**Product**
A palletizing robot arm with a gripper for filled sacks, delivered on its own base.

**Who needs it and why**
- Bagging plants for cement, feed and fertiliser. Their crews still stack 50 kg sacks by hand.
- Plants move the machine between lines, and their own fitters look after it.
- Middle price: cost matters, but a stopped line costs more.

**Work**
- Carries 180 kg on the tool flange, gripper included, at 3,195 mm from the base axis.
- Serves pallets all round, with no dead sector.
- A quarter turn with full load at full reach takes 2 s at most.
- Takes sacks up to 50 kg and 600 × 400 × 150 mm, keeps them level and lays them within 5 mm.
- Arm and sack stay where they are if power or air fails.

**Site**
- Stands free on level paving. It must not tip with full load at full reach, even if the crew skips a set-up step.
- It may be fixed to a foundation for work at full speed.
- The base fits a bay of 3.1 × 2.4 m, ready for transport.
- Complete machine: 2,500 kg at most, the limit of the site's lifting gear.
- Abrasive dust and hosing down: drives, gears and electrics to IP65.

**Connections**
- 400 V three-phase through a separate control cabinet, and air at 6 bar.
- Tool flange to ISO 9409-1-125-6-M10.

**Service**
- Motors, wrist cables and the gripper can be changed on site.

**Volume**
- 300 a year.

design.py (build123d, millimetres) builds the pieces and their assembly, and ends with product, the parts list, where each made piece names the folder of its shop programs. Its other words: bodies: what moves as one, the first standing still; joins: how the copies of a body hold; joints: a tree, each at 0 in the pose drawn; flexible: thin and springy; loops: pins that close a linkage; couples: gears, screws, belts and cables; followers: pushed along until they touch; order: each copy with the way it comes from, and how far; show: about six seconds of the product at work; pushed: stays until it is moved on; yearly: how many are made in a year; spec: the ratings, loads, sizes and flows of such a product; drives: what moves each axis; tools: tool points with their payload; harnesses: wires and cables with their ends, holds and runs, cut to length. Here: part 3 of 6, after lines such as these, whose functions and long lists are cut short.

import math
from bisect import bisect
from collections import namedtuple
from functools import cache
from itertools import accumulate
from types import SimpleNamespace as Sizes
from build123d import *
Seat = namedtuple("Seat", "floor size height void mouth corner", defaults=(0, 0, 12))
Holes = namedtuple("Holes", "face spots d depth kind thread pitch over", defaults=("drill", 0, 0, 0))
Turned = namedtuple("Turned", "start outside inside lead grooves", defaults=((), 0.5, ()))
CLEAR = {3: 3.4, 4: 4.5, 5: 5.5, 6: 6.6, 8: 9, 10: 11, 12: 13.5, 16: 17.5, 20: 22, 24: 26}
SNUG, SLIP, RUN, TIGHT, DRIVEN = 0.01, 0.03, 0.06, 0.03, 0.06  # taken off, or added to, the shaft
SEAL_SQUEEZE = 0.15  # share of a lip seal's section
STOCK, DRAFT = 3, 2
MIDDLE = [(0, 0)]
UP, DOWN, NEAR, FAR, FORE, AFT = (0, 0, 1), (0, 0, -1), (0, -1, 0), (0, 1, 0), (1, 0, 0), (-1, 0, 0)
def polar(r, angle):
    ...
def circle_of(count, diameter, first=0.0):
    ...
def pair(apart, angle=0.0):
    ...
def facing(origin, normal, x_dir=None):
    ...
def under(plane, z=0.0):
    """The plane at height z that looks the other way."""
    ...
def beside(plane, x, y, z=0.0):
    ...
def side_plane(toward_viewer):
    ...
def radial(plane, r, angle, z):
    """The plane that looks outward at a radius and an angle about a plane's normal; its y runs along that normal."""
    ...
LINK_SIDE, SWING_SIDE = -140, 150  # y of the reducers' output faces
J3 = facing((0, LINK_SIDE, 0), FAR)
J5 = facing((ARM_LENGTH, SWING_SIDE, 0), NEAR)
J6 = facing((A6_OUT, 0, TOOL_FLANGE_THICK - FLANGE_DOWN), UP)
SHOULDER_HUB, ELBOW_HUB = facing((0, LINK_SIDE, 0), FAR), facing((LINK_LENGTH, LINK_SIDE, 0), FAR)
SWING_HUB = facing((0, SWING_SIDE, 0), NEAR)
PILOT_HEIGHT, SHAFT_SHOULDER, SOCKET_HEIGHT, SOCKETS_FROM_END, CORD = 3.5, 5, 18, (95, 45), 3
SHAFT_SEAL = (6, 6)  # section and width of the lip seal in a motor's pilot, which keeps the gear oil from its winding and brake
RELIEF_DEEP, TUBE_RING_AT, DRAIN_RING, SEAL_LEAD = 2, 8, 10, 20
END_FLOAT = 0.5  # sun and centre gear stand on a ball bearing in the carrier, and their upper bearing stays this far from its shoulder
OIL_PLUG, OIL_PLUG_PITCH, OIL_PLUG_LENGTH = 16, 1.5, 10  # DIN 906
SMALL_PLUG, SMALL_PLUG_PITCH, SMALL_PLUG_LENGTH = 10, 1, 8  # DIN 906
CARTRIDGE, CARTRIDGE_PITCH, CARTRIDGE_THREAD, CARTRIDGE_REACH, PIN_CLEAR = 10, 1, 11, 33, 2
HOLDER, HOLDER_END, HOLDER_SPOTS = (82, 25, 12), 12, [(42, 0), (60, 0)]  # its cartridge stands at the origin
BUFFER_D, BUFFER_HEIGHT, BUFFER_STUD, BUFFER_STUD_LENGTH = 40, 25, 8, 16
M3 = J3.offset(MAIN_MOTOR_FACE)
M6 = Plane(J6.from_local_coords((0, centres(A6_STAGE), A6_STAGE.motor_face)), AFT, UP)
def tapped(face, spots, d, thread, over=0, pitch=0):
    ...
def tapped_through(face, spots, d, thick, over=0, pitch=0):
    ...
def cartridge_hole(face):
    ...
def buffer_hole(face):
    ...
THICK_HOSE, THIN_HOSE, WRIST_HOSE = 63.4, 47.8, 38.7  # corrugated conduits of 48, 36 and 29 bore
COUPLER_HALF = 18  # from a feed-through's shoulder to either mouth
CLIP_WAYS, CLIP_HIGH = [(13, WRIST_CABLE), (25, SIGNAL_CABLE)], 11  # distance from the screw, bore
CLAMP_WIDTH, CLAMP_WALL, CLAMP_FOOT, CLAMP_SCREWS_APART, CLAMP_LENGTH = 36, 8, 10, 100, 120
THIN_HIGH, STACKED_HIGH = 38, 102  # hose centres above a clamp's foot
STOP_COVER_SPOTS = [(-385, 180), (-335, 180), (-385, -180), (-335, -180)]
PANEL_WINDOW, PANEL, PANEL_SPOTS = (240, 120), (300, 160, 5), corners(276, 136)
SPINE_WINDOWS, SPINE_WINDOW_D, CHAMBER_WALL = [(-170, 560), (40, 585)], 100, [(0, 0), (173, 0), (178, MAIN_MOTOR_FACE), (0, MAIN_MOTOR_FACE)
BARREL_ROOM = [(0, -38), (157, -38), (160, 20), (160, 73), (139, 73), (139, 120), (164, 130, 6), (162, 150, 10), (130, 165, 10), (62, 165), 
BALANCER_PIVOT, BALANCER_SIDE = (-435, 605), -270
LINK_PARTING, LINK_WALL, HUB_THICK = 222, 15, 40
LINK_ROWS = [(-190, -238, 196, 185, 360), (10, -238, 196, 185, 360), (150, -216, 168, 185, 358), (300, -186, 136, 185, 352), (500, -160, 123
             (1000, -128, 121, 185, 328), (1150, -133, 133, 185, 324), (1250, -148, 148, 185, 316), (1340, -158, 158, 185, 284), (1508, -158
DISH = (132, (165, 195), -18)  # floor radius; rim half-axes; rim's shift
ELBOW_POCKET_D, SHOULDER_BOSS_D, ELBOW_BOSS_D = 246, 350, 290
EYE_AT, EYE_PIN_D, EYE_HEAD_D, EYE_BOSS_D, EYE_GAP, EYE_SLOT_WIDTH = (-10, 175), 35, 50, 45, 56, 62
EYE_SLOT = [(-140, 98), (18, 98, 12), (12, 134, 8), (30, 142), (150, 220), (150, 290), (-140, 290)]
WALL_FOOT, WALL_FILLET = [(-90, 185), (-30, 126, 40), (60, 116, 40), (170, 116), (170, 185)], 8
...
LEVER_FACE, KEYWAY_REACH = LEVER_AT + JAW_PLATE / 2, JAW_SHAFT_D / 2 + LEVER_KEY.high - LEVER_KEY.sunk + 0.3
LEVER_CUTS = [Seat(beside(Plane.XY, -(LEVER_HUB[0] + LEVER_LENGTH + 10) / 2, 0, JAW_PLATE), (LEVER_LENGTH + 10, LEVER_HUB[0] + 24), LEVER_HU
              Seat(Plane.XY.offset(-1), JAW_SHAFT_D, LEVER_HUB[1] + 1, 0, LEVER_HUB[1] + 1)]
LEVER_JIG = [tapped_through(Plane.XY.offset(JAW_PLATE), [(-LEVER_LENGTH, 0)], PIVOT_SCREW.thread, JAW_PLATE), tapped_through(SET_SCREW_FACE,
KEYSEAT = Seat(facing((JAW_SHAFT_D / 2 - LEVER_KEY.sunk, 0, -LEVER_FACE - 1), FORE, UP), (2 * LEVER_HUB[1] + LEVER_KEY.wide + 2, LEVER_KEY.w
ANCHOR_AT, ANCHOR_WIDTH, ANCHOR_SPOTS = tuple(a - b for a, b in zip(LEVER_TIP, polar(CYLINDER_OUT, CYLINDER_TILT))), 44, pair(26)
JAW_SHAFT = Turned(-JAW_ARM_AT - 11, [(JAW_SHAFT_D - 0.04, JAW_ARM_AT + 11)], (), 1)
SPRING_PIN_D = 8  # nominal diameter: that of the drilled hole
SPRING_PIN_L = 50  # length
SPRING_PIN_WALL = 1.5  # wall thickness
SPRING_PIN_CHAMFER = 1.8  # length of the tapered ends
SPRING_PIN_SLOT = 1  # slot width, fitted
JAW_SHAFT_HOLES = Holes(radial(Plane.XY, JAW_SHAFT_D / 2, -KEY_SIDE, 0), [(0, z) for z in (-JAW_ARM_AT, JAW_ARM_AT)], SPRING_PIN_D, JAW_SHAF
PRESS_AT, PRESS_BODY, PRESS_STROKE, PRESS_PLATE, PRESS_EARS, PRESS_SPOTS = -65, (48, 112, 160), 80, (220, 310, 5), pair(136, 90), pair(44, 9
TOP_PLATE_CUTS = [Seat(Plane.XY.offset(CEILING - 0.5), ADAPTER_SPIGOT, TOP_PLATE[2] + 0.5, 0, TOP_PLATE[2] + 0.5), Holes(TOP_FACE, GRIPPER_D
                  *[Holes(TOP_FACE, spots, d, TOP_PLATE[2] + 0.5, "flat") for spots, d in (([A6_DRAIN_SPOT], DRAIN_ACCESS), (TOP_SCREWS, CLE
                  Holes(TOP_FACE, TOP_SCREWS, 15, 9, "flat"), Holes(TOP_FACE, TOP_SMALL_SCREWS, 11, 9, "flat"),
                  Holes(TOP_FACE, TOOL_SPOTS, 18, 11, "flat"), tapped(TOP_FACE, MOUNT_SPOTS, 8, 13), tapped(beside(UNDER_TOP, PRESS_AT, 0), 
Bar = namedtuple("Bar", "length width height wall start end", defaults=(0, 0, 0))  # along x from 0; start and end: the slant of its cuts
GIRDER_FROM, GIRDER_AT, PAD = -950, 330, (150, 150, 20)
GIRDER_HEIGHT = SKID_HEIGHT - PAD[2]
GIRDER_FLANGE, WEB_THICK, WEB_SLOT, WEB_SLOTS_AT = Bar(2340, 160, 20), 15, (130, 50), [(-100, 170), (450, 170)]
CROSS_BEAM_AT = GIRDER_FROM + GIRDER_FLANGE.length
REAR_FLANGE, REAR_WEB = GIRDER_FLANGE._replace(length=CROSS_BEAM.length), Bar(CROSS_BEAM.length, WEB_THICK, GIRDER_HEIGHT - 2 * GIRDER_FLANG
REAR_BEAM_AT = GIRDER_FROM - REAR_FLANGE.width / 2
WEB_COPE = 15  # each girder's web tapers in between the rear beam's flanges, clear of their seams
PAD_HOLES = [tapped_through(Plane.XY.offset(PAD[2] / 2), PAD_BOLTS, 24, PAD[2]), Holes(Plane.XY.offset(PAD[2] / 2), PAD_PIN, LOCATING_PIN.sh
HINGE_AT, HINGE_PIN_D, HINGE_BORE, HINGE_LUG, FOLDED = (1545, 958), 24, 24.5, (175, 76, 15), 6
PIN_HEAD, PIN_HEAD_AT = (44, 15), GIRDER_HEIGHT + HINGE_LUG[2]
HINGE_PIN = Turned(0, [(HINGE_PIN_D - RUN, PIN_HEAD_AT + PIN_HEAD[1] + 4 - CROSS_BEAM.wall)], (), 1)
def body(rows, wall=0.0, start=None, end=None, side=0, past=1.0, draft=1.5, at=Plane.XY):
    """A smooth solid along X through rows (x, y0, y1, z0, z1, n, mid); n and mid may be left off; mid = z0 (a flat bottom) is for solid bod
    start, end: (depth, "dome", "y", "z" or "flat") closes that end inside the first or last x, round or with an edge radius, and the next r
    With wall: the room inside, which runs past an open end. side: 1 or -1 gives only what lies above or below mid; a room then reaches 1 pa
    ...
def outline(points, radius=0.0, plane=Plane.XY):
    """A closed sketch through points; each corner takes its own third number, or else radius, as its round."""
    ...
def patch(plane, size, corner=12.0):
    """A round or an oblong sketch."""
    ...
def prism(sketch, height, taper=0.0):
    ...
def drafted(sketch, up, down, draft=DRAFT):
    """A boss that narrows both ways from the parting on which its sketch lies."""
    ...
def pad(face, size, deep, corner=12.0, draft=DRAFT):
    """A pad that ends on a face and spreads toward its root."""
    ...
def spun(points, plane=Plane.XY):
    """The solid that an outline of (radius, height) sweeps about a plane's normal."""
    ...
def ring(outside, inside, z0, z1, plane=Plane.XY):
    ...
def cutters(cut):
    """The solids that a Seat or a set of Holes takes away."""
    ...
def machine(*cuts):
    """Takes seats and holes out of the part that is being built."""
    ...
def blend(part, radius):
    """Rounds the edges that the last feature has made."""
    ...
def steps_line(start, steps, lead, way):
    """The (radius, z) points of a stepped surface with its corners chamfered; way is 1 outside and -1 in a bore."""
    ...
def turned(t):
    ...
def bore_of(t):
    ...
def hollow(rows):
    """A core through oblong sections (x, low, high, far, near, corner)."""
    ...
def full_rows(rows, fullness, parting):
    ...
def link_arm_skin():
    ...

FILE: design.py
def link_arm_pockets():
    """The dish over the shoulder screws and the pocket over the elbow screws."""
    floor_r, rim, shift = DISH
    floor = HUB_THICK + STOCK - LINK_SIDE
    with BuildPart() as dish:
        with BuildSketch(side_plane(floor)):
            Circle(floor_r)
        with BuildSketch(beside(side_plane(-BALANCER_SIDE - EYE_SLOT_WIDTH / 2), 0, shift)):
            Ellipse(*rim)
        loft()
        add(prism(outline(WALL_FOOT, plane=side_plane(floor)), -BALANCER_SIDE - floor), mode=Mode.SUBTRACT)
    return [dish.part, spun([(0, -HUB_THICK - STOCK), (ELBOW_POCKET_D / 2, -HUB_THICK - STOCK, 3), (ELBOW_POCKET_D / 2 + 3, -90), (ELBOW_POCKET_D / 2 - 1, -230), (0, -230)], ELBOW_HUB)]


def eye_slot():
    with BuildPart() as slot:
        extrude(outline(EYE_SLOT, 20, side_plane(-BALANCER_SIDE - EYE_SLOT_WIDTH / 2)), EYE_SLOT_WIDTH)
        fillet(slot.edges().filter_by(Plane.XZ), WALL_FILLET)
        add(pad(EYE_SEAT.offset(STOCK), EYE_BOSS_D, 3 * STOCK, draft=5), mode=Mode.SUBTRACT)
    return slot.part


@cache
def link_arm_room():
    rows = [(-10, -205, 112, 185, 358), (150, -200, 138, 185, 358), *LINK_ROWS[3:8], (1290, -110, 110, 185, 290)]
    with BuildPart() as room:
        add(body(full_rows(rows, (4, 4.5), LINK_PARTING), LINK_WALL, at=Plane.XZ))
        add([pad(under(face, -34), (CLAMP_WIDTH, CLAMP_LENGTH + 4), 22, draft=15) for face in LINK_CLAMP_FACES], mode=Mode.SUBTRACT)
        add(link_arm_pockets())
    return room.part


def make_link_arm():
    with BuildPart() as link:
        add(link_arm_skin())
        add(link_arm_room(), mode=Mode.SUBTRACT)
        add(eye_slot(), mode=Mode.SUBTRACT)
        machine(*LINK_CUTS, *LINK_JIG)
    return link.part


@cache
def forearm_skin():
    with BuildPart() as skin:
        fullness = [5, 5, 5, 4.5, 4, 3.4, 2.8, 2.8, 3.2, 3.6, 4]
        add(body([(*row, n, ARM_PARTING) for row, n in zip(ARM_ROWS, fullness)], start=(24, "flat"), at=Plane.XZ))
        back, lean = ARM_ROWS[0][0] + 1, polar(100, DRAFT)[1]
        extrude(outline([(back, -ARM_PARTING), (back + lean, 100 - ARM_PARTING), (back - 50, -ARM_PARTING), (back + lean, -100 - ARM_PARTING)]), 300, both=True, mode=Mode.SUBTRACT)
        add([spun(ELBOW_DRUM, J3), spun(HEAD_DRUM, J5)])
        blend(skin, 8)
        add(pad(M3.offset(STOCK), (188, 188), 24))
        for turn, way in ELBOW_BOSS_FRAMES:
            boss = outline([(x, -way * z) for x, z in ELBOW_POST], 9, side_plane(ARM_PARTING))
            add(turn * drafted(boss, -ELBOW_BUFFER_SIDE + 21 - ARM_PARTING, 30))
        add([pad(face, (CLAMP_WIDTH + 4, CLAMP_LENGTH + 4), 80, draft=8) for face in ARM_CLAMP_FACES])
        blend(skin, 8)
        tail = beside(side_plane(ARM_PARTING), CORE_HOLE.origin.X + TAIL_BOSS / 4, CORE_HOLE.origin.Z)
        add(drafted(patch(tail, (TAIL_BOSS / 2, TAIL_BOSS), 6), TAIL_BOSS / 2, TAIL_BOSS / 2))
        add([pad(HATCH_FACE.offset(STOCK), HATCH[:2], 30, draft=8), pad(PLUG_HATCH_FACE.offset(STOCK), PLUG_HATCH[:2], 30, draft=8),
             pad(OUTLET_FACE, (94, 46), 20, draft=8), pad(ELBOW_BRACKET_FACE, (54, 136), 26, draft=8)])
        blend(skin, 6)
        add([pad(facing((x, LOAD_FACE.origin.Y, z), NEAR), 30, 14, draft=15) for x, z in LOAD_POSTS])
        blend(skin, 4)
        add(united(pad(SIDE_BOSS, SIDE_BOSS_D, 26, draft=6), pad(*SIDE_RIB, 20, 5, 6)))
        blend(skin, 3)
        add(HEAD_LUG_FRAME * drafted(outline(HEAD_LUG, 12, side_plane(ARM_PARTING)), 10, ARM_PARTING + HEAD_LUG_SIDE))
        blend(skin, 4)
    return skin.part


def hatch_windows():
    return [pad(face.offset(45), size, 90, 20) for face, size in ((HATCH_FACE, HATCH_WINDOW), (PLUG_HATCH_FACE, PLUG_WINDOW))]

@cache
def forearm_rooms():
    """The A3 gear chamber, and the hollow of the beam with the A5 motor's bay and gear chamber."""
    with BuildPart() as beam:
        add(hollow(ARM_ROOM))
        posts = [ring(30, 0, -60, 130, beside(Plane.XZ, x, z)) for x, z in LOAD_POSTS]
        add([*posts, spun(CHAMBER_WALL, J3)], mode=Mode.SUBTRACT)
        add([spun(HEAD_ROOM, J5), *hatch_windows(), ring(CORE_HOLE_D, 0, -20, 24, CORE_HOLE), ring(CORE_HOLE_D + 6, 0, -54, -13, CORE_HOLE)])
    return [spun(BARREL_ROOM, J3), beam.part]


def make_forearm():
    with BuildPart() as arm:
        add(forearm_skin())
        add(forearm_rooms(), mode=Mode.SUBTRACT)
        machine(*LOAD_HOLES)
        machine(*ARM_CUTS, *ARM_JIG)
    return arm.part


@cache
def swing_frame_skin():
    with BuildPart() as skin:
        add(body([(*row, 4) for row in SWING_ROWS]))
        add(spun([(0, -5), (50, -5), (50, -1), (HEAD_SWEEP_D / 2, -1, WEB_FILLET), (HEAD_SWEEP_D / 2, 300), (0, 300)], Plane(SWING_HUB.origin, AFT, NEAR)), mode=Mode.SUBTRACT)
        fillet(skin.edges(Select.NEW).filter_by(GeomType.BSPLINE), 3)
        add(spun(POT, J6))
        add(spun(SWING_DISC, Plane(SWING_HUB.origin, AFT, NEAR)))
        add([pad(M6.offset(STOCK), (114, 114), 29), spun([(0, -80), (41, -80, 10), (43, -20), (0, -20)], M6)])
        add([pad(WRIST_BRACKET_FACE, (76, 44), 44), pad(RISER_PAD, (72, 42), 60, 18), pad(STAY_FACE.offset(STOCK), STAY_PAD, 10, 8)])
        add(drafted(patch(Plane(A6_GAUGE.from_local_coords((0, POT_PARTING - A6_GAUGE_AT, -1)), A6_GAUGE.x_dir, DOWN), (30, 14), 4), POT_PARTING - POT[0][1], 3))
        add(REAR_HORN_FRAME * prism(outline(HORN_WEB, 8, side_plane(-SWING_SIDE)), -HORN_WEB_THICK))
        blend(skin, 10)
        add(REAR_HORN_FRAME * prism(outline(STOP_HORN, 8, side_plane(-HORN_SPAN[0])), HORN_SPAN[0] - SWING_SIDE))
        add(FRONT_HORN_FRAME * prism(outline([(x, -z) for x, z in STOP_HORN], 8, side_plane(-HORN_SPAN[0])), HORN_SPAN[0] - HORN_SPAN[1]))
    return skin.part


@cache
def swing_frame_rooms():
    """The A6 gear chamber and the hollow of the neck."""
    with BuildPart() as pot:
        add(spun(POT_ROOM, J6))
        add(pad(M6.offset(40), 57, 110, draft=1.5))
    with BuildPart() as neck:
        add(body([(*row, 4) for row in NECK_ROOM]))
        add([ring(HEAD_SWEEP_D + 2 * WEB_WALL, 0, -SWING_DEEP, 300, SWING_HUB), ring(2 * POT[2][0], 0, -30, POT_TOP + 60, J6)], mode=Mode.SUBTRACT)
        add(pad(NECK_WINDOW, NECK_WINDOW_D, 70))
    return [pot.part, neck.part]


def make_swing_frame():
    with BuildPart() as frame:
        add(swing_frame_skin())
        add(swing_frame_rooms(), mode=Mode.SUBTRACT)
        machine(*SWING_CUTS, A5_GAUGE_SEAT, A6_GAUGE_SEAT, *SWING_JIG)
    return frame.part


# ================================================================ gears, tubes, flange and covers
@cache
def gear_outline(module, teeth, backlash):
    """Involute teeth of 20 degrees, the first on +x."""
    pitch_r = module * teeth / 2
    base, tip, root = pitch_r * math.cos(math.radians(20)), pitch_r + module, pitch_r - 1.25 * module
    involute = lambda r: math.tan(math.acos(min(base / r, 1))) - math.acos(min(base / r, 1))
    half = lambda r: math.degrees((math.pi * module / 2 - backlash) / (2 * pitch_r) + involute(pitch_r) - involute(r))
    foot = root + 0.3 * module
    spread = half(foot) + math.degrees(0.25 * module / root)
    with BuildLine() as tooth:
        for way in (-1, 1):
            Line(polar(root, way * spread), polar(foot, way * half(foot)))
            ThreePointArc(*[polar(r, way * half(r)) for r in (foot, pitch_r, tip)])
        Line(polar(tip, -half(tip)), polar(tip, half(tip)))
        Line(polar(root, spread), polar(root, 360 / teeth - spread))
    return Face(Wire([Rot(0, 0, 360 * k / teeth) * edge for k in range(teeth) for edge in tooth.edges()]))


def keyway(motor, z0, z1):
    return prism(patch(beside(Plane.XY, motor.shaft_d / 4, 0, z0), (motor.shaft_d / 2 + 2 * motor.key[1] + 0.6, motor.key[0]), 0.1), z1 - z0)


def make_centre_gear(r, s):
    blank, holes = centre_gear(r, s)
    with BuildPart() as gear:
        extrude(gear_outline(s.module, s.wheel, s.backlash), blank.outside[0][1], UP, clean=False)
        add([bore_of(blank), *cutters(holes)], clean=False, mode=Mode.SUBTRACT)
    return gear.part


def make_pinion(s, motor):
    blank = pinion(s, motor)
    (_, face), (hub_d, length) = blank.outside
    with BuildPart() as gear:
        extrude(gear_outline(s.module, s.pinion, s.backlash), face, UP, clean=False)
        add(turned(Turned(face - 2, [(hub_d, length)], (), blank.lead)), clean=False)
        add([bore_of(blank), keyway(motor, -1, length + 1)], clean=False, mode=Mode.SUBTRACT)
    return gear.part


def worked(blank, *cuts):
    """A blank with its seats and holes."""
    with BuildPart() as part:
        add(blank)
        machine(*cuts)
    return part.part


def pierced(sketch, *holes, plane=Plane.XY):
    """A sheet's outline less its holes, each set given as (spots, diameter or oblong)."""
    with BuildSketch(plane) as flat:
        add(sketch)
        for spots, size in holes:
            with Locations(*spots):
                RectangleRounded(*size, min(size) / 7, mode=Mode.SUBTRACT) if isinstance(size, tuple) else Circle(size / 2, mode=Mode.SUBTRACT)
    return flat.sketch


def pinion_washer_flat(s, motor):
    return pierced(patch(Plane.XY, s.washer[0]), (MIDDLE, CLEAR[motor.end_thread[0]]))


def make_pinion_washer(s, motor):
    return prism(pinion_washer_flat(s, motor), s.washer[1])


def gauge_holder_holes():
    top = beside(Plane.XY, HOLDER_END, 0, HOLDER[2] / 2)
    return [cartridge_hole(top), Holes(top, HOLDER_SPOTS, 6.2, HOLDER[2] + 1)]


def make_gauge_holder():
    return make_bar(Bar(*HOLDER), *gauge_holder_holes())


def make_cable_tube(r, s):
    t = cable_tube(r, s)
    return spun(with_nose(steps_line(t.start, t.outside, t.lead, 1), s) + steps_line(t.start, t.inside, t.lead, -1)[::-1])


def make_tool_flange():
    return worked(turned(TOOL_FLANGE), *TOOL_FLANGE_CUTS, *TOOL_FLANGE_JIG)


def wrist_cover_casting():
    rim = Plane.XY.offset(-STOCK)
    with BuildPart() as room:
        with BuildSketch(rim) as plan:
            Circle(COVER_HOLLOW_D / 2)
            with Locations(*COVER_SPOTS):
                Circle(COVER_BOSS_D / 2, mode=Mode.SUBTRACT)
            fillet([corner for corner in plan.vertices() if any(math.dist((corner.X, corner.Y), spot) < COVER_BOSS_D / 2 + 0.1 for spot in COVER_SPOTS)], 8)
        extrude(amount=COVER_HOLLOW + STOCK, taper=2 * DRAFT)
        fillet(room.edges().group_by(Axis.Z)[-1], 4)
    with BuildPart() as cover:
        add(spun(COVER_SHELL))
        add(room.part, mode=Mode.SUBTRACT)
        extrude(patch(facing((*COVER_WINDOW, COVER_THICK), DOWN), COVER_WINDOW_CAST), COVER_THICK, taper=DRAFT, mode=Mode.SUBTRACT)
    return cover.part


def make_wrist_cover():
    with BuildPart() as cover:
        add(wrist_cover_casting())
        split(bisect_by=Plane.XY)
        machine(*WRIST_COVER_CUTS)
    return cover.part


def arm_hatch_flat():
    return pierced(patch(Plane.XY, HATCH[:2]), (HATCH_SPOTS, CLEAR[6])), [tapped_through(Plane.XY.offset(HATCH[2]), HATCH_COUPLERS, 20, HATCH[2], pitch=1.5)]


def make_arm_hatch():
    flat, threads = arm_hatch_flat()
    return worked(prism(flat, HATCH[2]), *threads)


def plug_hatch_flat():
    return pierced(patch(Plane.XY, PLUG_HATCH[:2]), (PLUG_HATCH_SPOTS, CLEAR[6]))


def make_plug_hatch():
    return prism(plug_hatch_flat(), PLUG_HATCH[2])


def slider_outline():
    return outline(SLIDER, plane=side_plane(-SLIDER_WIDTH / 2))


def make_stop_slider():
    return worked(prism(slider_outline(), SLIDER_WIDTH), *map(buffer_hole, SLIDER_FACES))


def stop_cover_flat():
    return pierced(outline(STOP_COVER, 14), (STOP_COVER_SPOTS, CLEAR[8]))


def make_stop_cover():
    return prism(stop_cover_flat(), STOP_COVER_THICK)


# ================================================================ counterbalance
def eye_outline(eye):
    with BuildSketch(under(side_plane(eye.width / 2))) as sketch:
        Circle(eye.d / 2)
        Rectangle(eye.shank, eye.neck, align=(Align.MIN, Align.CENTER))
        fillet(sketch.vertices().filter_by_position(Axis.X, 1, eye.d / 2 - 1), 12)
    return sketch.sketch


def eye_bores(eye):
    """The bearing's shoulder and its seat, which opens toward +y."""
    deep = (eye.width + eye.race) / 2
    return [Seat(under(side_plane(eye.width / 2 + 1)), eye.shoulder, eye.width + 1), Seat(under(side_plane(eye.race / 2)), eye.bore, deep, eye.shoulder, deep)]


def clip_groove(eye):
    return Seat(under(side_plane(-eye.race / 2)), eye.clip[1], eye.clip[0] + 0.15)


def nipple_hole(eye):
    """It meets the grease groove of the bearing's outer ring."""
    return tapped_through(radial(Plane.XZ, eye.d / 2, eye.nipple, 0), MIDDLE, NIPPLE.thread, (eye.d - eye.bore) / 2, 1)


def make_eye(eye, *cuts):
    return worked(prism(eye_outline(eye), eye.width), *eye_bores(eye), clip_groove(eye), nipple_hole(eye), *cuts)


def make_eye_spacer(eye):
    return turned(eye_spacer(eye))


def eye_spacer(eye):
    return Turned(0, [(eye.pin + 10, eye.spacer)], [(eye.pin + 0.2, eye.spacer)], 0.3)


def make_rear_eye():
    return make_eye(REAR_EYE)


def make_rod_eye():
    return make_eye(FRONT_EYE, ROD_EYE_THREAD)


def make_balancer_barrel():
    return worked(turned(BALANCER_BARREL), BREATHER)


def manifold_outline():
    return outline(MANIFOLD_SIDE + [(-x, -y) for x, y in MANIFOLD_SIDE], 11)


def make_manifold():
    return worked(prism(manifold_outline(), MANIFOLD_THICK), *MANIFOLD_CUTS, *MANIFOLD_JIG)


def make_piston():
    return turned(PISTON)


def make_piston_rod():
    return turned(PISTON_ROD)


def make_rod_gland():
    return worked(turned(GLAND), GLAND_HOLES)


def make_rear_pin():
    return worked(turned(REAR_PIN), REAR_PIN_THREADS)


def make_eye_pin():
    return worked(turned(EYE_PIN), EYE_PIN_THREAD)


def rear_cap_flat():
    return pierced(patch(Plane.XY, REAR_CAP[0]), (REAR_PIN_THREADS.spots, CLEAR[8]))


def make_rear_cap():
    return prism(rear_cap_flat(), REAR_CAP[1])


def keeper_plate_flat():
    return pierced(patch(beside(Plane.XY, KEEPER_SHIFT, 0), KEEPER[:2], KEEPER[1] / 2 - 1), (KEEPER_SPOTS, CLEAR[10]))


def make_keeper_plate():
    return prism(keeper_plate_flat(), KEEPER[2])


# ================================================================ panel, brackets and converter box
def connector_panel_flat():
    s, top = PANEL_SOCKETS, Plane.XY.offset(PANEL[2])
    threads = [tapped_through(beside(top, *s.motor), MOTOR_CONNECTOR_SPOTS, 4, PANEL[2]), tapped_through(top, [s.data, s.tool], 20, PANEL[2], pitch=1.5),
               tapped_through(top, [s.air], 16, PANEL[2], pitch=1.5), tapped_through(top, [s.earth], 8, PANEL[2])]
    return pierced(patch(Plane.XY, PANEL[:2]), (PANEL_SPOTS, CLEAR[6]), ([s.motor], MOTOR_CUT_OUT)), threads


def make_connector_panel():
    flat, threads = connector_panel_flat()
    return worked(prism(flat, PANEL[2]), *threads)


def make_angle(a):
    half, bend = a.deck[0][0], a.radius + a.thick
    with BuildPart() as angle:
        section = [(-a.drop, 0), (a.rise, 0, bend), (a.rise, bend + 2), (a.rise - a.thick, bend + 2), (a.rise - a.thick, a.thick, a.radius), (-a.drop, a.thick)]
        extrude(outline(section, plane=Plane.YZ), half, both=True)
        deck = outline([(half, bend + 1), *[(x, z, 12) for x, z in a.deck], (-half, bend + 1)])
        extrude(pierced(deck, *[([spot], d) for spot, d in a.holes], plane=side_plane(-a.rise)), a.thick)
        machine(Holes(Plane.XY.offset(a.thick), a.screws, CLEAR[a.screw], a.thick + 1))
    return angle.part


def box_outline():
    return patch(Plane.XY, BOX[:2], 8)


def converter_box_casting():
    """It has stock on its rim, on its sole and on the glands' wall."""
    rim = under(Plane.XY, BOX[2] + STOCK)
    with BuildPart() as room:
        extrude(patch(rim, BOX_MOUTH, 16), BOX[2] + STOCK - BOX_FLOOR, taper=BOX_DRAFT)
        fillet(room.edges().group_by(Axis.Z)[0], 3)
    with BuildPart() as box:
        extrude(patch(beside(rim, 0, -BOX_WALL_STOCK / 2), (BOX[0], BOX[1] + BOX_WALL_STOCK), 8), BOX[2] + 2 * STOCK, taper=-BOX_DRAFT)
        add(room.part, mode=Mode.SUBTRACT)
    return box.part


def make_converter_box():
    with BuildPart() as box:
        add(converter_box_casting())
        for face in (Plane.XY.offset(BOX[2]), under(Plane.XY), BOX_GLAND_FACE):
            split(bisect_by=face, keep=Keep.BOTTOM)
        machine(*BOX_CUTS, *BOX_JIG)
    return box.part


def converter_lid_flat():
    return pierced(box_outline(), (LID_SPOTS, CLEAR[4]))


def make_converter_lid():
    return prism(converter_lid_flat(), LID_THICK)


def lid_gasket_flat():
    return pierced(converter_lid_flat(), (MIDDLE, BOX_MOUTH))


def make_lid_gasket():
    return prism(lid_gasket_flat(), GASKET_THICK)


def make_converter_board():
    return prism(pierced(patch(Plane.XY, BOARD[:2], BOARD_CORNER), (BOARD_SPOTS, 3.2)), BOARD[2])


# ================================================================ gripper
def make_gripper_adapter():
    return worked(turned(ADAPTER), *ADAPTER_CUTS)


def union_stay_flat():
    """A fork from its two screws to the union's flats."""
    reach, half = -STAY_FACE.origin.Y, UNION.across / 2 + 0.2
    side = [(STAY_PAD[0] / 2, -STAY_PAD[1] / 2, 6), (half + 10, 20, 10), (half + 10, reach + 14, 4), (half, reach + 14, 2), (half, reach - UNION.port_face - 1, 1)]
    return pierced(outline(side + [(-x, y, r) for x, y, r in side[::-1]]), (STAY_SPOTS, CLEAR[6]))


def make_union_stay():
    return prism(union_stay_flat(), STAY_THICK)


def top_plate_outline():
    return patch(Plane.XY.offset(CEILING), (TOP_PLATE[0], TOP_PLATE[1] + 2 * TOP_LIP), 3)


def make_top_plate():
    return worked(prism(top_plate_outline(), TOP_PLATE[2]), *TOP_PLATE_CUTS)


def end_plate_outline():
    side = [(TOP_PLATE[0] / 2, CEILING), (TOP_PLATE[0] / 2, -END_PLATE_DROP, 12), (END_NOTCH[0] / 2, -END_PLATE_DROP, 6), (END_NOTCH[0] / 2, -END_NOTCH[1], 12)]
    return outline(side + [(-x, *rest) for x, *rest in side[::-1]], plane=side_plane(-END_PLATE_THICK / 2))


def make_end_plate():
    return worked(prism(end_plate_outline(), END_PLATE_THICK), *END_PLATE_CUTS, *END_PLATE_JIG)


def make_jaw_shaft():
    return worked(turned(JAW_SHAFT), KEYSEAT, JAW_SHAFT_HOLES)


def jaw_arm_cuts():
    """The H7 bore on the jaw shaft, and the hole of the cross pin."""
    bore = Seat(beside(Plane.XY, *JAW_AXIS, -0.5), JAW_SHAFT_D, JAW_PLATE + 0.5, JAW_SHAFT_D - 4, JAW_PLATE + 0.5)
    entry = Holes(facing((JAW_AXIS[0] + 58, JAW_AXIS[1], JAW_PLATE / 2), FORE), MIDDLE, SPRING_PIN_D + 1, 31, over=2)  # the pin and its punch pass here
    return bore, Holes(facing((JAW_ARM[0][0], JAW_AXIS[1], JAW_PLATE / 2), AFT), MIDDLE, SPRING_PIN_D, 62, over=2), entry


def make_jaw_arm():
    return worked(prism(outline(JAW_ARM), JAW_PLATE), *jaw_arm_cuts())


def jaw_lever_outline():
    half, tip = LEVER_HUB[0] / 2, -LEVER_LENGTH - LEVER_END
    return outline([(half, -half - 2, 20), (half, half + 2, 20), (tip, LEVER_END, 16), (tip, -LEVER_END, 16)])

def make_jaw_lever():
    with BuildPart() as lever:
        extrude(jaw_lever_outline(), LEVER_HUB[1])
        machine(*LEVER_CUTS)
        Box(KEYWAY_REACH, LEVER_KEY.wide, LEVER_HUB[1], align=(Align.MIN, Align.CENTER, Align.MIN), mode=Mode.SUBTRACT)
        machine(*LEVER_JIG)
    return lever.part


def cylinder_anchor_flat():
    half, top = ANCHOR_WIDTH / 2, CEILING - ANCHOR_AT[1]
    holes = [tapped_through(Plane.XY.offset(JAW_PLATE), MIDDLE, PIVOT_SCREW.thread, JAW_PLATE), tapped(facing((0, top, JAW_PLATE / 2), FAR), ANCHOR_SPOTS, 8, 22)]
    return outline([(-half, top), (-half, -half, half - 1), (half, -half, half - 1), (half, top)]), holes


def make_cylinder_anchor():
    flat, holes = cylinder_anchor_flat()
    return worked(prism(flat, JAW_PLATE), *holes)


def make_finger_bar():
    with BuildPart() as bar:
        Box(FINGER_BAR_LENGTH, *FINGER_BAR)
        machine(FINGER_HOLES, *TAB_THREADS)
    return bar.part


def guard_tab_flat():
    (first, _), (second, _) = TAB_SPOTS
    with BuildSketch() as flat:
        with Locations((-GUARD_TAB_REACH, 0)):
            Rectangle(GUARD_TAB_REACH + TAB[0], TAB[1], align=(Align.MIN, Align.CENTER))
        fillet(flat.vertices().group_by(Axis.X)[-1], 6)
        with Locations(((first + second + TAB_TRAVEL) / 2, 0)):
            SlotCenterToCenter(second - first + TAB_TRAVEL, CLEAR[8], mode=Mode.SUBTRACT)
    return flat.sketch


def make_guard_tab():
    return prism(guard_tab_flat(), TAB[2])


def make_finger():
    with BuildPart() as finger:
        with BuildLine(Plane.XZ) as path:
            FilletPolyline(*FINGER_PATH, radius=FINGER_BEND)
        with BuildSketch(facing((FINGER_PATH[0][0], 0, FINGER_PATH[0][1]), DOWN)):
            Circle(FINGER_D / 2)
        sweep(path=path.line)
    return finger.part


def make_jaw_guard():
    return prism(outline(JAW_GUARD), GUARD_THICK)


def press_plate_flat():
    return pierced(patch(Plane.XY, PRESS_PLATE[:2], 30), ([(PRESS_AT, y) for _, y in PRESS_SPOTS], CLEAR[8]))


def make_press_plate():
    return prism(press_plate_flat(), PRESS_PLATE[2])


# ================================================================ skid
def make_bar(b, *holes):
    """A sawn flat bar or square tube."""
    first, last = (b.height / 2 * math.tan(math.radians(slant)) for slant in (b.start, b.end))
    with BuildPart() as bar:
        extrude(outline([(-first, -b.height / 2), (b.length - last, -b.height / 2), (b.length + last, b.height / 2), (first, b.height / 2)], plane=Plane.XZ), b.width / 2, both=True)
        if b.wall:
            with BuildSketch(Plane.YZ):
                RectangleRounded(b.width, b.height, 2 * b.wall)
                RectangleRounded(b.width - 2 * b.wall, b.height - 2 * b.wall, b.wall, mode=Mode.SUBTRACT)
            extrude(amount=2 * b.length, both=True, mode=Mode.INTERSECT)
        machine(*holes)
    return bar.part


def make_channel(b):
    with BuildPart() as channel:
        with BuildSketch(Plane.YZ):
            Rectangle(b.width, b.height, align=(Align.CENTER, Align.MIN))
            with Locations((0, b.wall)):
                Rectangle(b.width - 2 * b.wall, b.height, align=(Align.CENTER, Align.MIN), mode=Mode.SUBTRACT)
        extrude(amount=b.length)
    return channel.part


def girder_web_flat():
    bottom, top, start, end = GIRDER_FLANGE.height, GIRDER_HEIGHT - GIRDER_FLANGE.height, REAR_BEAM_AT + REAR_WEB.width / 2, CROSS_BEAM_AT
    return pierced(outline([(start, bottom + WEB_COPE), (GIRDER_FROM, bottom), (end, bottom), (end, top), (GIRDER_FROM, top), (start, top - WEB_COPE)]), (WEB_SLOTS_AT, WEB_SLOT))


def make_girder_web():
    return prism(girder_web_flat(), WEB_THICK)


def make_foot_pad():
    with BuildPart() as foot_pad:
        Box(*PAD)
        machine(*PAD_HOLES)
    return foot_pad.part


def hinge_lug_flat():
    length, width, thick = HINGE_LUG
    half = width / 2
    return outline([(half - length, -half), (half, -half, 30), (half, half, 30), (half - length, half)]), [Holes(Plane.XY.offset(thick), MIDDLE, HINGE_PIN_D, thick + 1)]


def make_hinge_lug():
    flat, holes = hinge_lug_flat()
    return worked(prism(flat, HINGE_LUG[2]), *holes)


def pin_head_flat():
    return pierced(patch(Plane.XY, PIN_HEAD[0]), (MIDDLE, HINGE_PIN_D + 0.3))


def make_pin_head():
    return prism(pin_head_flat(), PIN_HEAD[1])


def make_hinge_pin():
    return turned(HINGE_PIN)


# ================================================================ bought reducers: case, carrier, discs, cranks, bearings, seal and sun
def crank_spots(r):
    return circle_of(3, r.module * (r.sun + r.planet))


def race_sizes(r):
    """Bore and outside of the main bearings, and the outside of the lip seal."""
    return r.output_d - r.race, r.pin_circle + r.pin_d + 2, r.pin_circle + r.pin_d + 5


def output_threads(r):
    return Holes(under(Plane.XY), r.output_spots, r.output_screw, 2 * r.output_screw - 1, "flat")


def make_reducer_case(r):
    _, race_d, seal_d = race_sizes(r)
    (start, end), (front, back) = r.case, r.flange
    with BuildPart() as case:
        add(turned(Turned(start, [(r.pilot_d - SLIP, front), (r.flange_d, back), (r.pilot_d - SLIP, end)], [(seal_d, front - r.race - 2), (race_d, front), (r.pin_circle + 1, back), (race_d, end)], 0.5,
                          [(r.pilot_d - 1.6 * CORD, end - 8, end - 4)])))
        with Locations(*[(x, y, (front + back) / 2) for x, y in circle_of(r.pins, r.pin_circle)]):
            Cylinder(r.pin_d / 2, back - front - 2)
        machine(Holes(under(Plane.XY, front), r.case_spots, CLEAR[r.case_screw], back - front, "flat"))
    return case.part


def make_reducer_carrier(r, *pin_holes):
    race_bore, _, _ = race_sizes(r)
    (front, back), end = r.flange, r.case[1] + 2
    with BuildPart() as carrier:
        add(turned(Turned(0, [(r.output_d - SLIP, front - r.race), (race_bore, front)], [(r.bore, front)])))
        add(ring(race_bore, r.bore, back, end))
        with Locations(*[(x, y, (front + back) / 2) for x, y in circle_of(3, r.post_circle, 60)]):
            Cylinder(r.post_d / 2, back - front)
        machine(Holes(Plane.XY.offset(end), crank_spots(r), r.journal_d, end - front * 0.6, "flat"), output_threads(r), *pin_holes)
        if r.sleeve_d:  # the seat of the sun's bearing, the oil way with its branch from the output seal, and the seats of two O-rings
            _, seat_d, width = r.sun_bearing
            add(turned(Turned(back, [(seat_d - 2 * r.ledge, r.case[1] - width), (seat_d, end)], (), 0)), mode=Mode.SUBTRACT)
            drain_r, angle, d = r.drain
            mouth = beside(Plane.XY, *polar(drain_r, angle))
            branch = ring(d / 2, 0, 0, r.output_d / 2, radial(Plane.XY, drain_r, angle, front - r.race - d / 3))
            add([ring(d, 0, 0, end, mouth), branch, ring(DRAIN_RING + 2 * CORD, 0, 0, 0.8 * CORD, mouth), ring(r.bore + 1.6 * CORD, 0, TUBE_RING_AT - 2, TUBE_RING_AT + 2)], mode=Mode.SUBTRACT)
    return carrier.part


def make_cycloid_disc(r, way):
    """way: 1 for the disc that is thrown toward +x, -1 for its twin."""
    def flank(t):
        centre = Vector(polar(r.pin_circle / 2, t)) - Vector(polar(way * r.throw, r.pins * t))
        normal = Vector(polar(r.pin_circle / 2, t)) - Vector(polar(way * r.throw * r.pins, r.pins * t))
        return centre - normal.normalized() * (r.pin_d / 2 + 0.2)

    lobes = r.pins - 1
    lobe = Edge.make_spline([flank(360 / lobes * k / 12) for k in range(13)])
    rim = Face(Wire([Rot(0, 0, 360 * k / lobes) * lobe for k in range(lobes)]))
    flat = pierced(rim, (crank_spots(r), r.cam_d), (circle_of(3, r.post_circle, 60), r.post_d + 2 * r.throw + 2), (MIDDLE, r.bore + 6))
    if r.sleeve_d:
        flat = pierced(flat, ([polar(*r.drain[:2])], r.drain[2] + 2 * r.throw))
    return prism(flat, (r.flange[1] - r.flange[0]) / 2 - 0.4)


def make_crank(r):
    front, back = r.flange
    with BuildPart() as crank:
        extrude(Pos(0, 0, r.planets[0]) * Rot(0, 0, 180 + 180 / r.planet) * gear_outline(r.module, r.planet, 0.12), r.planets[1] - r.planets[0], UP, clean=False)
        add([ring(r.journal_d - RUN, 0, front * 0.6 + 0.2, r.planets[1] + 1), *[ring(r.cam_d - RUN, 0, z + 0.2, z + (back - front) / 2 - 0.2, beside(Plane.XY, way * r.throw, 0))
                                                                              for way, z in ((1, front), (-1, (front + back) / 2))]], clean=False)
    return crank.part


def make_input_gear(r, motor, motor_face):
    with BuildPart() as gear:
        extrude(Pos(0, 0, r.planets[0] - 1) * gear_outline(r.module, r.sun, 0.2), r.planets[1] - r.planets[0] + 3, UP, clean=False)
        add(ring(motor.shaft_d + 4 * motor.key[1] + 4, 0, r.planets[1] + 2, motor_face - SHAFT_SHOULDER - 1))
        add([ring(motor.shaft_d, 0, motor_face - motor.shaft, motor_face), keyway(motor, motor_face - motor.shaft, motor_face), ring(CLEAR[motor.end_thread[0]], 0, 0, motor_face)], mode=Mode.SUBTRACT)
    return gear.part


def sleeve_threads(r, s):
    return Holes(Plane((0, 0, s.teeth[0]), FAR, UP), s.spots, s.screw, s.teeth[0] - r.planets[1] - 2, "flat")


def make_sun_sleeve(r, s):
    """Its journal slides between the planets into the carrier's bearing, until the ends of the teeth stand on the inner ring."""
    journal, _, width = r.sun_bearing
    with BuildPart() as sun:
        extrude(Pos(0, 0, r.case[1]) * gear_outline(r.module, r.sun, 0.12), r.planets[1] + 2 - r.case[1], UP, clean=False)
        add([turned(Turned(r.case[1] - width, [(journal - SNUG, r.planets[0])])),
             turned(Turned(r.planets[1] + 2, [(s.collar_d, s.teeth[0]), (r.sleeve_d + 10 - SLIP, s.bearing[1] - END_FLOAT), (r.sleeve_d + TIGHT, s.bearing[2] - 1)]))], clean=False)
        add([ring(r.bore + 2, 0, 0, s.motor_face), *cutters(sleeve_threads(r, s))], clean=False, mode=Mode.SUBTRACT)
    return sun.part


def ball_race(bore, land, outside, z0, z1, outer):
    shoulder = (z1 - z0) / 4
    if outer:
        return turned(Turned(z0, [(outside - SNUG, z1)], [(land + RUN, z0 + shoulder), (land - 3 + RUN, z1 - shoulder), (land + RUN, z1)], 0.3))
    return turned(Turned(z0, [(land, z0 + shoulder - 0.1), (land - 3, z1 - shoulder + 0.1), (land, z1)], [(bore, z1)], 0.3))


def make_gear_race(r, s, outer):
    return ball_race(r.sleeve_d, r.sleeve_d + 0.4 * (s.bearing[0] - r.sleeve_d), *s.bearing, outer)


def make_sun_race(r, outer):
    bore, outside, width = r.sun_bearing
    return ball_race(bore, (bore + outside) / 2, outside, r.case[1] - width, r.case[1], outer)


def make_main_bearing(r):
    bore, outside, _ = race_sizes(r)
    return ring(outside, bore + RUN, 0, r.race)


def make_lip_seal(bore, outside, width):
    """Both lips are drawn as they stand free, flared past the faces on which they press."""
    inner, outer = bore / 2, outside / 2
    flare = SEAL_SQUEEZE * (outer - inner) / 2
    return spun([(inner, 0), (outer, 0), (outer + flare, width), (outer - 1.5, width), (outer - 1.5, 2), (inner + 2, 2), (inner + 1.5, width - 1), (inner - flare, width - 1)])


def make_output_seal(r):
    return make_lip_seal(r.output_d, race_sizes(r)[2], r.flange[0] - r.race - 2 - r.case[0])


# ================================================================ bought servomotors: the flange face is z = 0 and the shaft points to -z
def motor_layout(m):
    """Spans along the axis, and the diameters of the stator's back and bore."""
    at = lambda share: round(share * m.length)
    return Sizes(bearings=(4, at(0.79)), stator=(at(0.14), at(0.6)), brake=(at(0.63), at(0.77)), resolver=(at(0.88), at(0.94)), back=m.frame - 18 - m.screw, gap=round(0.5 * m.frame), journal=m.shaft_d + 6)


def socket_faces(m):
    """Power, then resolver."""
    return [facing((m.frame / 2 + SOCKET_HEIGHT, 0, m.length - z), FORE) for z in SOCKETS_FROM_END]


def make_motor_housing(m):
    inside, shell = motor_layout(m), m.length - round(0.05 * m.length)
    race_d, race = m.bearing
    with BuildPart() as housing:
        with BuildSketch():
            Rectangle(m.frame, m.frame)
            Circle(m.circle / 2 + 1.4 * m.screw, mode=Mode.INTERSECT)
        extrude(amount=m.flange)
        for z0, z1, inset in ((m.flange, inside.stator[0], 0), (inside.stator[0], inside.stator[1] - 12, 4), (inside.stator[1] - 12, shell, 0)):
            with BuildSketch(Plane.XY.offset(z0)):
                Rectangle(m.frame - inset, m.frame - inset)
                Rectangle(*[m.circle - 1.5 * m.screw - 4 - inset] * 2, rotation=45, mode=Mode.INTERSECT)
            extrude(amount=z1 - z0)
        chamfer(housing.edges().group_by(Axis.Z)[-1], 3)
        add([turned(Turned(-PILOT_HEIGHT, [(m.pilot_d - SLIP, 1)])), turned(Turned(shell - 4, [(race_d + 6, m.length)], (), 3)), *[ring(m.socket_d, 0, -SOCKET_HEIGHT - 4, 0, face) for face in socket_faces(m)]])
        bores = [(inside.journal + 2 * SHAFT_SEAL[0], SHAFT_SEAL[1] - PILOT_HEIGHT), (inside.journal + 1, inside.bearings[0]), (race_d, inside.bearings[0] + race), (inside.back, inside.brake[1]), (race_d, m.length - 5)]
        add([turned(Turned(-PILOT_HEIGHT - 1, bores, (), 0)), ring(m.pilot_d + 10, m.pilot_d + 2, -1, 0.8 * CORD)], mode=Mode.SUBTRACT)
        machine(Holes(Plane.XY.offset(m.flange), circle_of(4, m.circle, 45), CLEAR[m.screw], m.flange, "flat"))
    return housing.part


def make_stator(m):
    inside = motor_layout(m)
    (z0, z1), turns = inside.stator, 0.06 * m.length
    return turned(Turned(z0, [(inside.back - 8, z0 + turns), (inside.back, z1 - turns), (inside.back - 8, z1)], [(inside.gap + 6, z0 + turns), (inside.gap, z1 - turns), (inside.gap + 6, z1)], 1))


def make_rotor(m):
    inside, turns = motor_layout(m), 0.06 * m.length
    steps = [(m.shaft_d, -SHAFT_SHOULDER), (inside.journal, inside.bearings[0] + m.bearing[1] + 0.1), (inside.journal + 6, inside.stator[0] + turns), (inside.gap - 2, inside.stator[1] - turns),
             (inside.journal + 6, inside.brake[0] - 3), (inside.back - 14, inside.brake[0] + 2.7), (inside.journal + 6, inside.bearings[1] - 0.1), (inside.journal, inside.resolver[1])]
    with BuildPart() as rotor:
        add(turned(Turned(-m.shaft, steps)))
        extrude(patch(facing((m.shaft_d / 2 - 3, 0, -m.shaft / 2 - 2), FORE), (m.key[0], m.shaft - 12), m.key[0] / 2 - 0.1), 3 + m.key[1])
        add(ring(m.end_thread[0], 0, -m.shaft, m.end_thread[1] - m.shaft), mode=Mode.SUBTRACT)
    return rotor.part


def make_motor_bearing(m):
    return ring(m.bearing[0], motor_layout(m).journal + RUN, 0, m.bearing[1])


def make_motor_seal(m):
    journal = motor_layout(m).journal
    return make_lip_seal(journal, journal + 2 * SHAFT_SEAL[0], SHAFT_SEAL[1])


def make_brake(m):
    inside = motor_layout(m)
    return ring(inside.back, inside.journal + 10, inside.brake[0] + 3, inside.brake[1])


def make_resolver(m):
    return ring(m.bearing[0], motor_layout(m).journal + 1, *motor_layout(m).resolver)


# ================================================================ other bought parts
def hexagon(across, z0, z1):
    with BuildPart() as part:
        with BuildSketch(Plane.XY.offset(z0)):
            RegularPolygon(across / 2, 6, major_radius=False)
        extrude(amount=z1 - z0)
    return part.part


def united(*solids, less=()):
    with BuildPart() as part:
        add(list(solids))
        if less:
            add(list(less), mode=Mode.SUBTRACT)
    return part.part


@cache
def make_cap_screw(d, length):
    head, key = {3: (5.5, 2.5), 4: (7, 3), 5: (8.5, 4), 6: (10, 5), 8: (13, 6), 10: (16, 8), 12: (18, 10), 16: (24, 14)}[d]
    return united(turned(Turned(-length, [(d, 0), (head, d)], (), min(0.6, d / 10))), less=[hexagon(key, 0.45 * d, d)])


@cache
def make_hex_bolt(d, length):
    across, high = {8: (13, 5.3), 12: (18, 7.5), 24: (36, 15)}[d]
    return united(turned(Turned(-length, [(d, 1)], (), 0.6)), hexagon(across, 0, high))


def make_nut(d, across, high):
    return united(hexagon(across, 0, high), less=[ring(d, 0, 0, high)])


def make_washer(outside, bore, thick):
    return ring(outside, bore, 0, thick)


def make_set_screw(d, length):
    return united(turned(Turned(-length, [(d, 0)], (), 0.6)), less=[hexagon(d / 2, -0.65 * d, 0)])


def make_lever_key():
    with BuildPart() as key:
        with Locations((JAW_SHAFT_D / 2 - LEVER_KEY.sunk, 0, 0)):
            Box(LEVER_KEY.high, LEVER_KEY.wide, LEVER_HUB[1], align=(Align.MIN, Align.CENTER, Align.MIN))
        chamfer(key.edges().filter_by(Axis.Z), 0.3)
    return key.part


def make_shoulder_screw():
    s, top = PIVOT_SCREW, CYLINDER_EYE + PIVOT_SCREW.head[1]
    return united(turned(Turned(-s.length, [(s.thread, 0), (s.d - RUN, CYLINDER_EYE), (s.head[0], top)])), less=[hexagon(s.key, top - 6, top)])


def make_button_screw(length):
    return united(spun([(0, -length), (4, -length), (4, 0), (7, 0), (7, 0.5), (4.5, 4.4, 3), (0, 4.4)]), less=[hexagon(5, 1.8, 4.4)])


def make_spring_pin_pin():
    with BuildPart() as pin:
        with Locations((0, 0, -SPRING_PIN_L / 2)):
            Cylinder(SPRING_PIN_D / 2, SPRING_PIN_L)
            chamfer(pin.edges().filter_by(GeomType.CIRCLE), SPRING_PIN_CHAMFER, 0.5 * SPRING_PIN_WALL)
            Cylinder(SPRING_PIN_D / 2 - SPRING_PIN_WALL, SPRING_PIN_L, mode=Mode.SUBTRACT)
        with Locations((0, -SPRING_PIN_D / 2, -SPRING_PIN_L / 2)):
            Box(SPRING_PIN_SLOT, SPRING_PIN_D, SPRING_PIN_L, mode=Mode.SUBTRACT)
    return pin.part


def make_locating_pin(p, diamond):
    r = (p.d - SLIP) / 2
    with BuildPart() as pin:
        add([turned(Turned(-p.sunk, [(p.shank + TIGHT, 1)])), spun([(0, 0), (r, 0), (r, p.high - p.nose), (r - p.nose * math.tan(math.radians(15)), p.high), (0, p.high)])])
        for side in (1, -1) * diamond:
            extrude(outline([(side * x, y) for x, y in ((p.land / 2, r), (0.75 * r, 0), (p.land / 2, -r), (2 * r, -r), (2 * r, r))]), p.high, mode=Mode.SUBTRACT)
    return pin.part


def make_jack_foot():
    return spun([(0, 0), (30, 0), (30, 5), (18, 14), (18, 22), (12, 22), (12, 2), (0, 2)])


@cache
def make_oil_plug(d=OIL_PLUG, length=OIL_PLUG_LENGTH):
    return united(turned(Turned(-length, [(d, 0)])), less=[hexagon(d / 2, -length / 2, 0)])


def make_core_plug():
    r = CORE_HOLE_D / 2
    return spun([(0, 0), (r - 4, 0), (r - 4, -20), (r - 1, -20), (r + 2.5, -15), (r + 1, -14), (r + 1, 0), (r + 4, 0), (r + 4, 3, 1), (0, 3)])


def make_o_ring(bore):
    with BuildPart() as o_ring:
        Torus((bore + CORD) / 2, CORD / 2)
    return o_ring.part


def make_buffer():
    r, stud = BUFFER_D / 2, BUFFER_STUD / 2
    return spun([(0, -BUFFER_STUD_LENGTH), (stud, -BUFFER_STUD_LENGTH), (stud, 0), (r, 0), (r, BUFFER_HEIGHT, 6), (0, BUFFER_HEIGHT)])


def make_gauge_cartridge():
    tip = PIN_CLEAR - CARTRIDGE_REACH
    pin = spun([(0, tip), (2, tip + 2), (2, tip + 6), (0, tip + 6)])
    return united(turned(Turned(tip + 5, [(8, -CARTRIDGE_THREAD), (CARTRIDGE, 1), (13, 16)])), hexagon(14, 0, 6), pin)


def make_accumulator():
    return united(spun([(0, -14), (9, -14), (9, 0), (15, 0), (15, 14), (64, 22, 50), (64, 146, 50), (14, 154), (14, 166, 3), (0, 166)]), hexagon(32, 0, 11))


def make_pressure_gauge():
    return united(spun([(0, -13), (GAUGE_THREAD / 2, -13), (GAUGE_THREAD / 2, 18), (31.5, 18, 3), (31.5, 46, 1), (28, 46), (28, 44), (0, 44)]), hexagon(17, 0, 10))


def make_filling_valve():
    return united(turned(Turned(-13, [(GAUGE_THREAD, 1), (18, 28)])), hexagon(22, 0, 9))


def make_rod_boot():
    """Clipped to the gland and to the rod; its nine folds open over the whole stroke."""
    neck, rod, first = GLAND.outside[-1][0] / 2, ROD_D / 2, BOOT_CUFF + 1
    folds = [spot for k, crest in enumerate(BOOT_CRESTS) for spot in ((crest, first + BOOT_PITCH * (k + 0.5)), (rod + 8, first + BOOT_PITCH * (k + 1)))]
    outside = [(neck + 3, 0), (neck + 3, BOOT_CUFF), *folds, (rod + 3, BOOT_LENGTH - BOOT_CUFF + 1), (rod + 3, BOOT_LENGTH)]
    return spun([*outside, (rod, BOOT_LENGTH), (rod, BOOT_LENGTH - BOOT_CUFF), *[(r - 6, z) for r, z in folds[::-1]], (neck - 0.4, first), (neck - 0.4, 0)])


def make_boot_clip(seat_d):
    """An ear clamp round a cuff."""
    r = seat_d / 2 + 3
    return united(ring(2 * r + 1, 2 * r - 0.4, 0, 7), prism(patch(beside(Plane.XY, r + 2, 0), (4, 8), 1), 7))


def make_race(eye, outer):
    rib, half = eye.pin + 12, eye.race / 2
    if outer:
        return turned(Turned(-half, [(eye.bore + SNUG, half)], [(rib + RUN, 4 - half), (rib - 4 + RUN, half - 4), (rib + RUN, half)], 0.3))
    return turned(Turned(-half, [(rib, 3.9 - half), (rib - 4, half - 3.9), (rib, half)], [(eye.pin, half)], 0.3))


def make_circlip(thick, groove, lug, width):
    r, gap = groove / 2, round(groove / 8)
    with BuildPart() as clip:
        with BuildSketch():
            Circle(r)
            with Locations((0, -0.2 * width)):
                Circle(r - 0.8 * width, mode=Mode.SUBTRACT)
            with Locations((0, -r)):
                Rectangle(gap + 12, 2 * lug)
                Rectangle(gap, r, mode=Mode.SUBTRACT)
            Circle(r, mode=Mode.INTERSECT)
            with Locations(*[(x, lug - r - 3) for x, _ in pair(gap + 6)]):
                Circle(thick / 2 + 0.25, mode=Mode.SUBTRACT)
        extrude(amount=thick)
    return clip.part


def make_grease_nipple():
    n = NIPPLE
    with BuildPart() as nipple:
        Cylinder(n.thread / 2, n.deep, align=(Align.CENTER, Align.CENTER, Align.MAX))
        chamfer(nipple.edges().group_by(Axis.Z)[0], 0.6)
        with BuildSketch():
            RegularPolygon(n.across / 2, 6, major_radius=False, rotation=30)
        extrude(amount=n.body)
        add(spun([(0, 0), (3, 0), (2.45, 1.4), (2.45, 2.8), (n.bead / 2, 3.8), (n.bead / 2, 4.9), (1.6, n.head), (0, n.head)], Plane.XY.offset(n.body)))
        with Locations((0, 0, n.body + n.head)):
            Cylinder(1, 1, mode=Mode.SUBTRACT)
            with Locations((0, 0, -0.9)):
                Sphere(0.9)  # the ball that closes it
        add(ring(2.5, 0, -n.deep, n.body), mode=Mode.SUBTRACT)
    return nipple.part


def make_guide_tape(outside, bore):
    scarf = prism(patch(Plane((0, 0, GUIDE_WIDTH / 2), (0, 1, 1), FORE), (3 * GUIDE_WIDTH, 2), 0.5), outside)
    return united(ring(outside, bore, 0, GUIDE_WIDTH), less=[scarf])


def make_breather():
    return united(turned(Turned(-6, [(SMALL_PLUG, 1), (11, 7)])), hexagon(13, 0, 4), less=[ring(6, 0, -6, 4)])


def make_bonded_seal(bore, outside, thick):
    return ring(outside, bore, 0, thick)


def make_hose_clamp(*hoses):
    """A hinged conduit holder on a foot; hoses: (diameter, height of the centre). They run along x."""
    with BuildPart() as clamp:
        extrude(pierced(patch(Plane.XY, (CLAMP_WIDTH, CLAMP_LENGTH), 6), (pair(CLAMP_SCREWS_APART, 90), CLEAR[8])), CLAMP_FOOT)
        with BuildSketch(Plane.YZ):
            Rectangle(CLAMP_WIDTH, hoses[-1][1], align=(Align.CENTER, Align.MIN))
            for grow, mode in ((CLAMP_WALL, Mode.ADD), (0, Mode.SUBTRACT)):
                for d, high in hoses:
                    with Locations((0, high)):
                        Circle(d / 2 + grow, mode=mode)
        extrude(amount=CLAMP_WIDTH / 2 - 2, both=True)
    return clamp.part


def make_end_clamp():
    hose = beside(Plane.YZ, 0, THIN_HIGH)
    return united(ring(WRIST_HOSE + 2 * CLAMP_WALL, 0, -16, 16, hose), ring(30, 0, 0, 18), less=[ring(WRIST_HOSE, 0, -20, 20, hose), ring(8, 0, 0, 13)])


def make_conduit_fitting():
    return turned(Turned(-SHELF.thick - 12, [(63, 0), (80, 34)], [(52, 2), (THICK_HOSE, 34)], 1))


@cache
def make_cable_gland(bore):
    return united(turned(Turned(-8, [(16, 1), (15.2, 6), (19, 24)], (), 1)), hexagon(20, 0, 4), less=[ring(bore, 0, -8, 24)])


def make_split_gland(bore):
    """It closes round a cable that has its plugs on."""
    return united(turned(Turned(-12, [(OUTLET_THREAD, 1), (31, 8), (36, 24)], (), 1)), hexagon(38, 0, 6), less=[ring(bore, 0, -12, 24)])


def make_coupler():
    mouths = [ring(13, 0, COUPLER_HALF - 1, COUPLER_HALF, end) for end in (Plane.XY, under(Plane.XY))]
    return united(turned(Turned(-COUPLER_HALF, [(20, 1), (17, COUPLER_HALF)])), hexagon(24, 0, 4), less=mouths)


def make_reducing_insert(bore):
    """It fills one half of a size 36 clamp, and grips the end of a smaller conduit."""
    return ring(THIN_HOSE, bore, 2, CLAMP_WIDTH / 2)


def union_port(name):
    return facing((UNION.ports[name], -UNION.port_face - 8, UNION.port_high), NEAR)


def make_union_rotor():
    foot = ADAPTER.start - UNION.flange[1]
    ports = [ring(12, 0, UNION.bottom, foot, beside(Plane.XY, 0, y)) for y in UNION.ports.values()]
    shaft = turned(Turned(UNION.bottom + 8, [(UNION.d - 6, foot), (UNION.flange[0], ADAPTER.start), (UNION.d - RUN, UNION.joint - 0.1), (UNION.spindle - RUN, UNION.collar[1]), (UNION.collar[0] - RUN, UNION.flats)]))
    return worked(united(shaft, *ports), Holes(Plane.XY.offset(ADAPTER.start), UNION.spots, CLEAR[4], UNION.flange[1], "flat"))


def make_union_stator():
    """Its ports look along -y; the stay's fork takes it by two flats."""
    with BuildPart() as stator:
        add(turned(Turned(UNION.joint, [(UNION.d, UNION.top)], (), 1)))
        flats = [beside(Plane.XY, x, y, UNION.flats) for x, y in (*pair(UNION.across + UNION.d), (0, -UNION.port_face - UNION.d / 2))]
        add([ring(UNION.spindle, 0, UNION.joint, UNION.flats), ring(UNION.collar[0], 0, UNION.collar[1] - 0.1, UNION.flats + 0.1)], mode=Mode.SUBTRACT)
        add([prism(patch(flat, (UNION.d, UNION.d), 1), UNION.top) for flat in flats], mode=Mode.SUBTRACT)
        add([ring(12, 0, -9, 0, union_port(name)) for name in UNION.ports])
    return stator.part


def make_cable_clip():
    with BuildPart() as clip:
        extrude(patch(beside(Plane.YZ, 19, CLIP_HIGH - 1), (26, 2 * CLIP_HIGH - 2), 4), 8, both=True)
        extrude(pierced(patch(beside(Plane.XY, 0, 6), (16, 28), 2), (MIDDLE, CLEAR[6])), 2)
        add([ring(d, 0, -9, 9, beside(Plane.YZ, y, CLIP_HIGH)) for y, d in CLIP_WAYS], mode=Mode.SUBTRACT)
    return clip.part
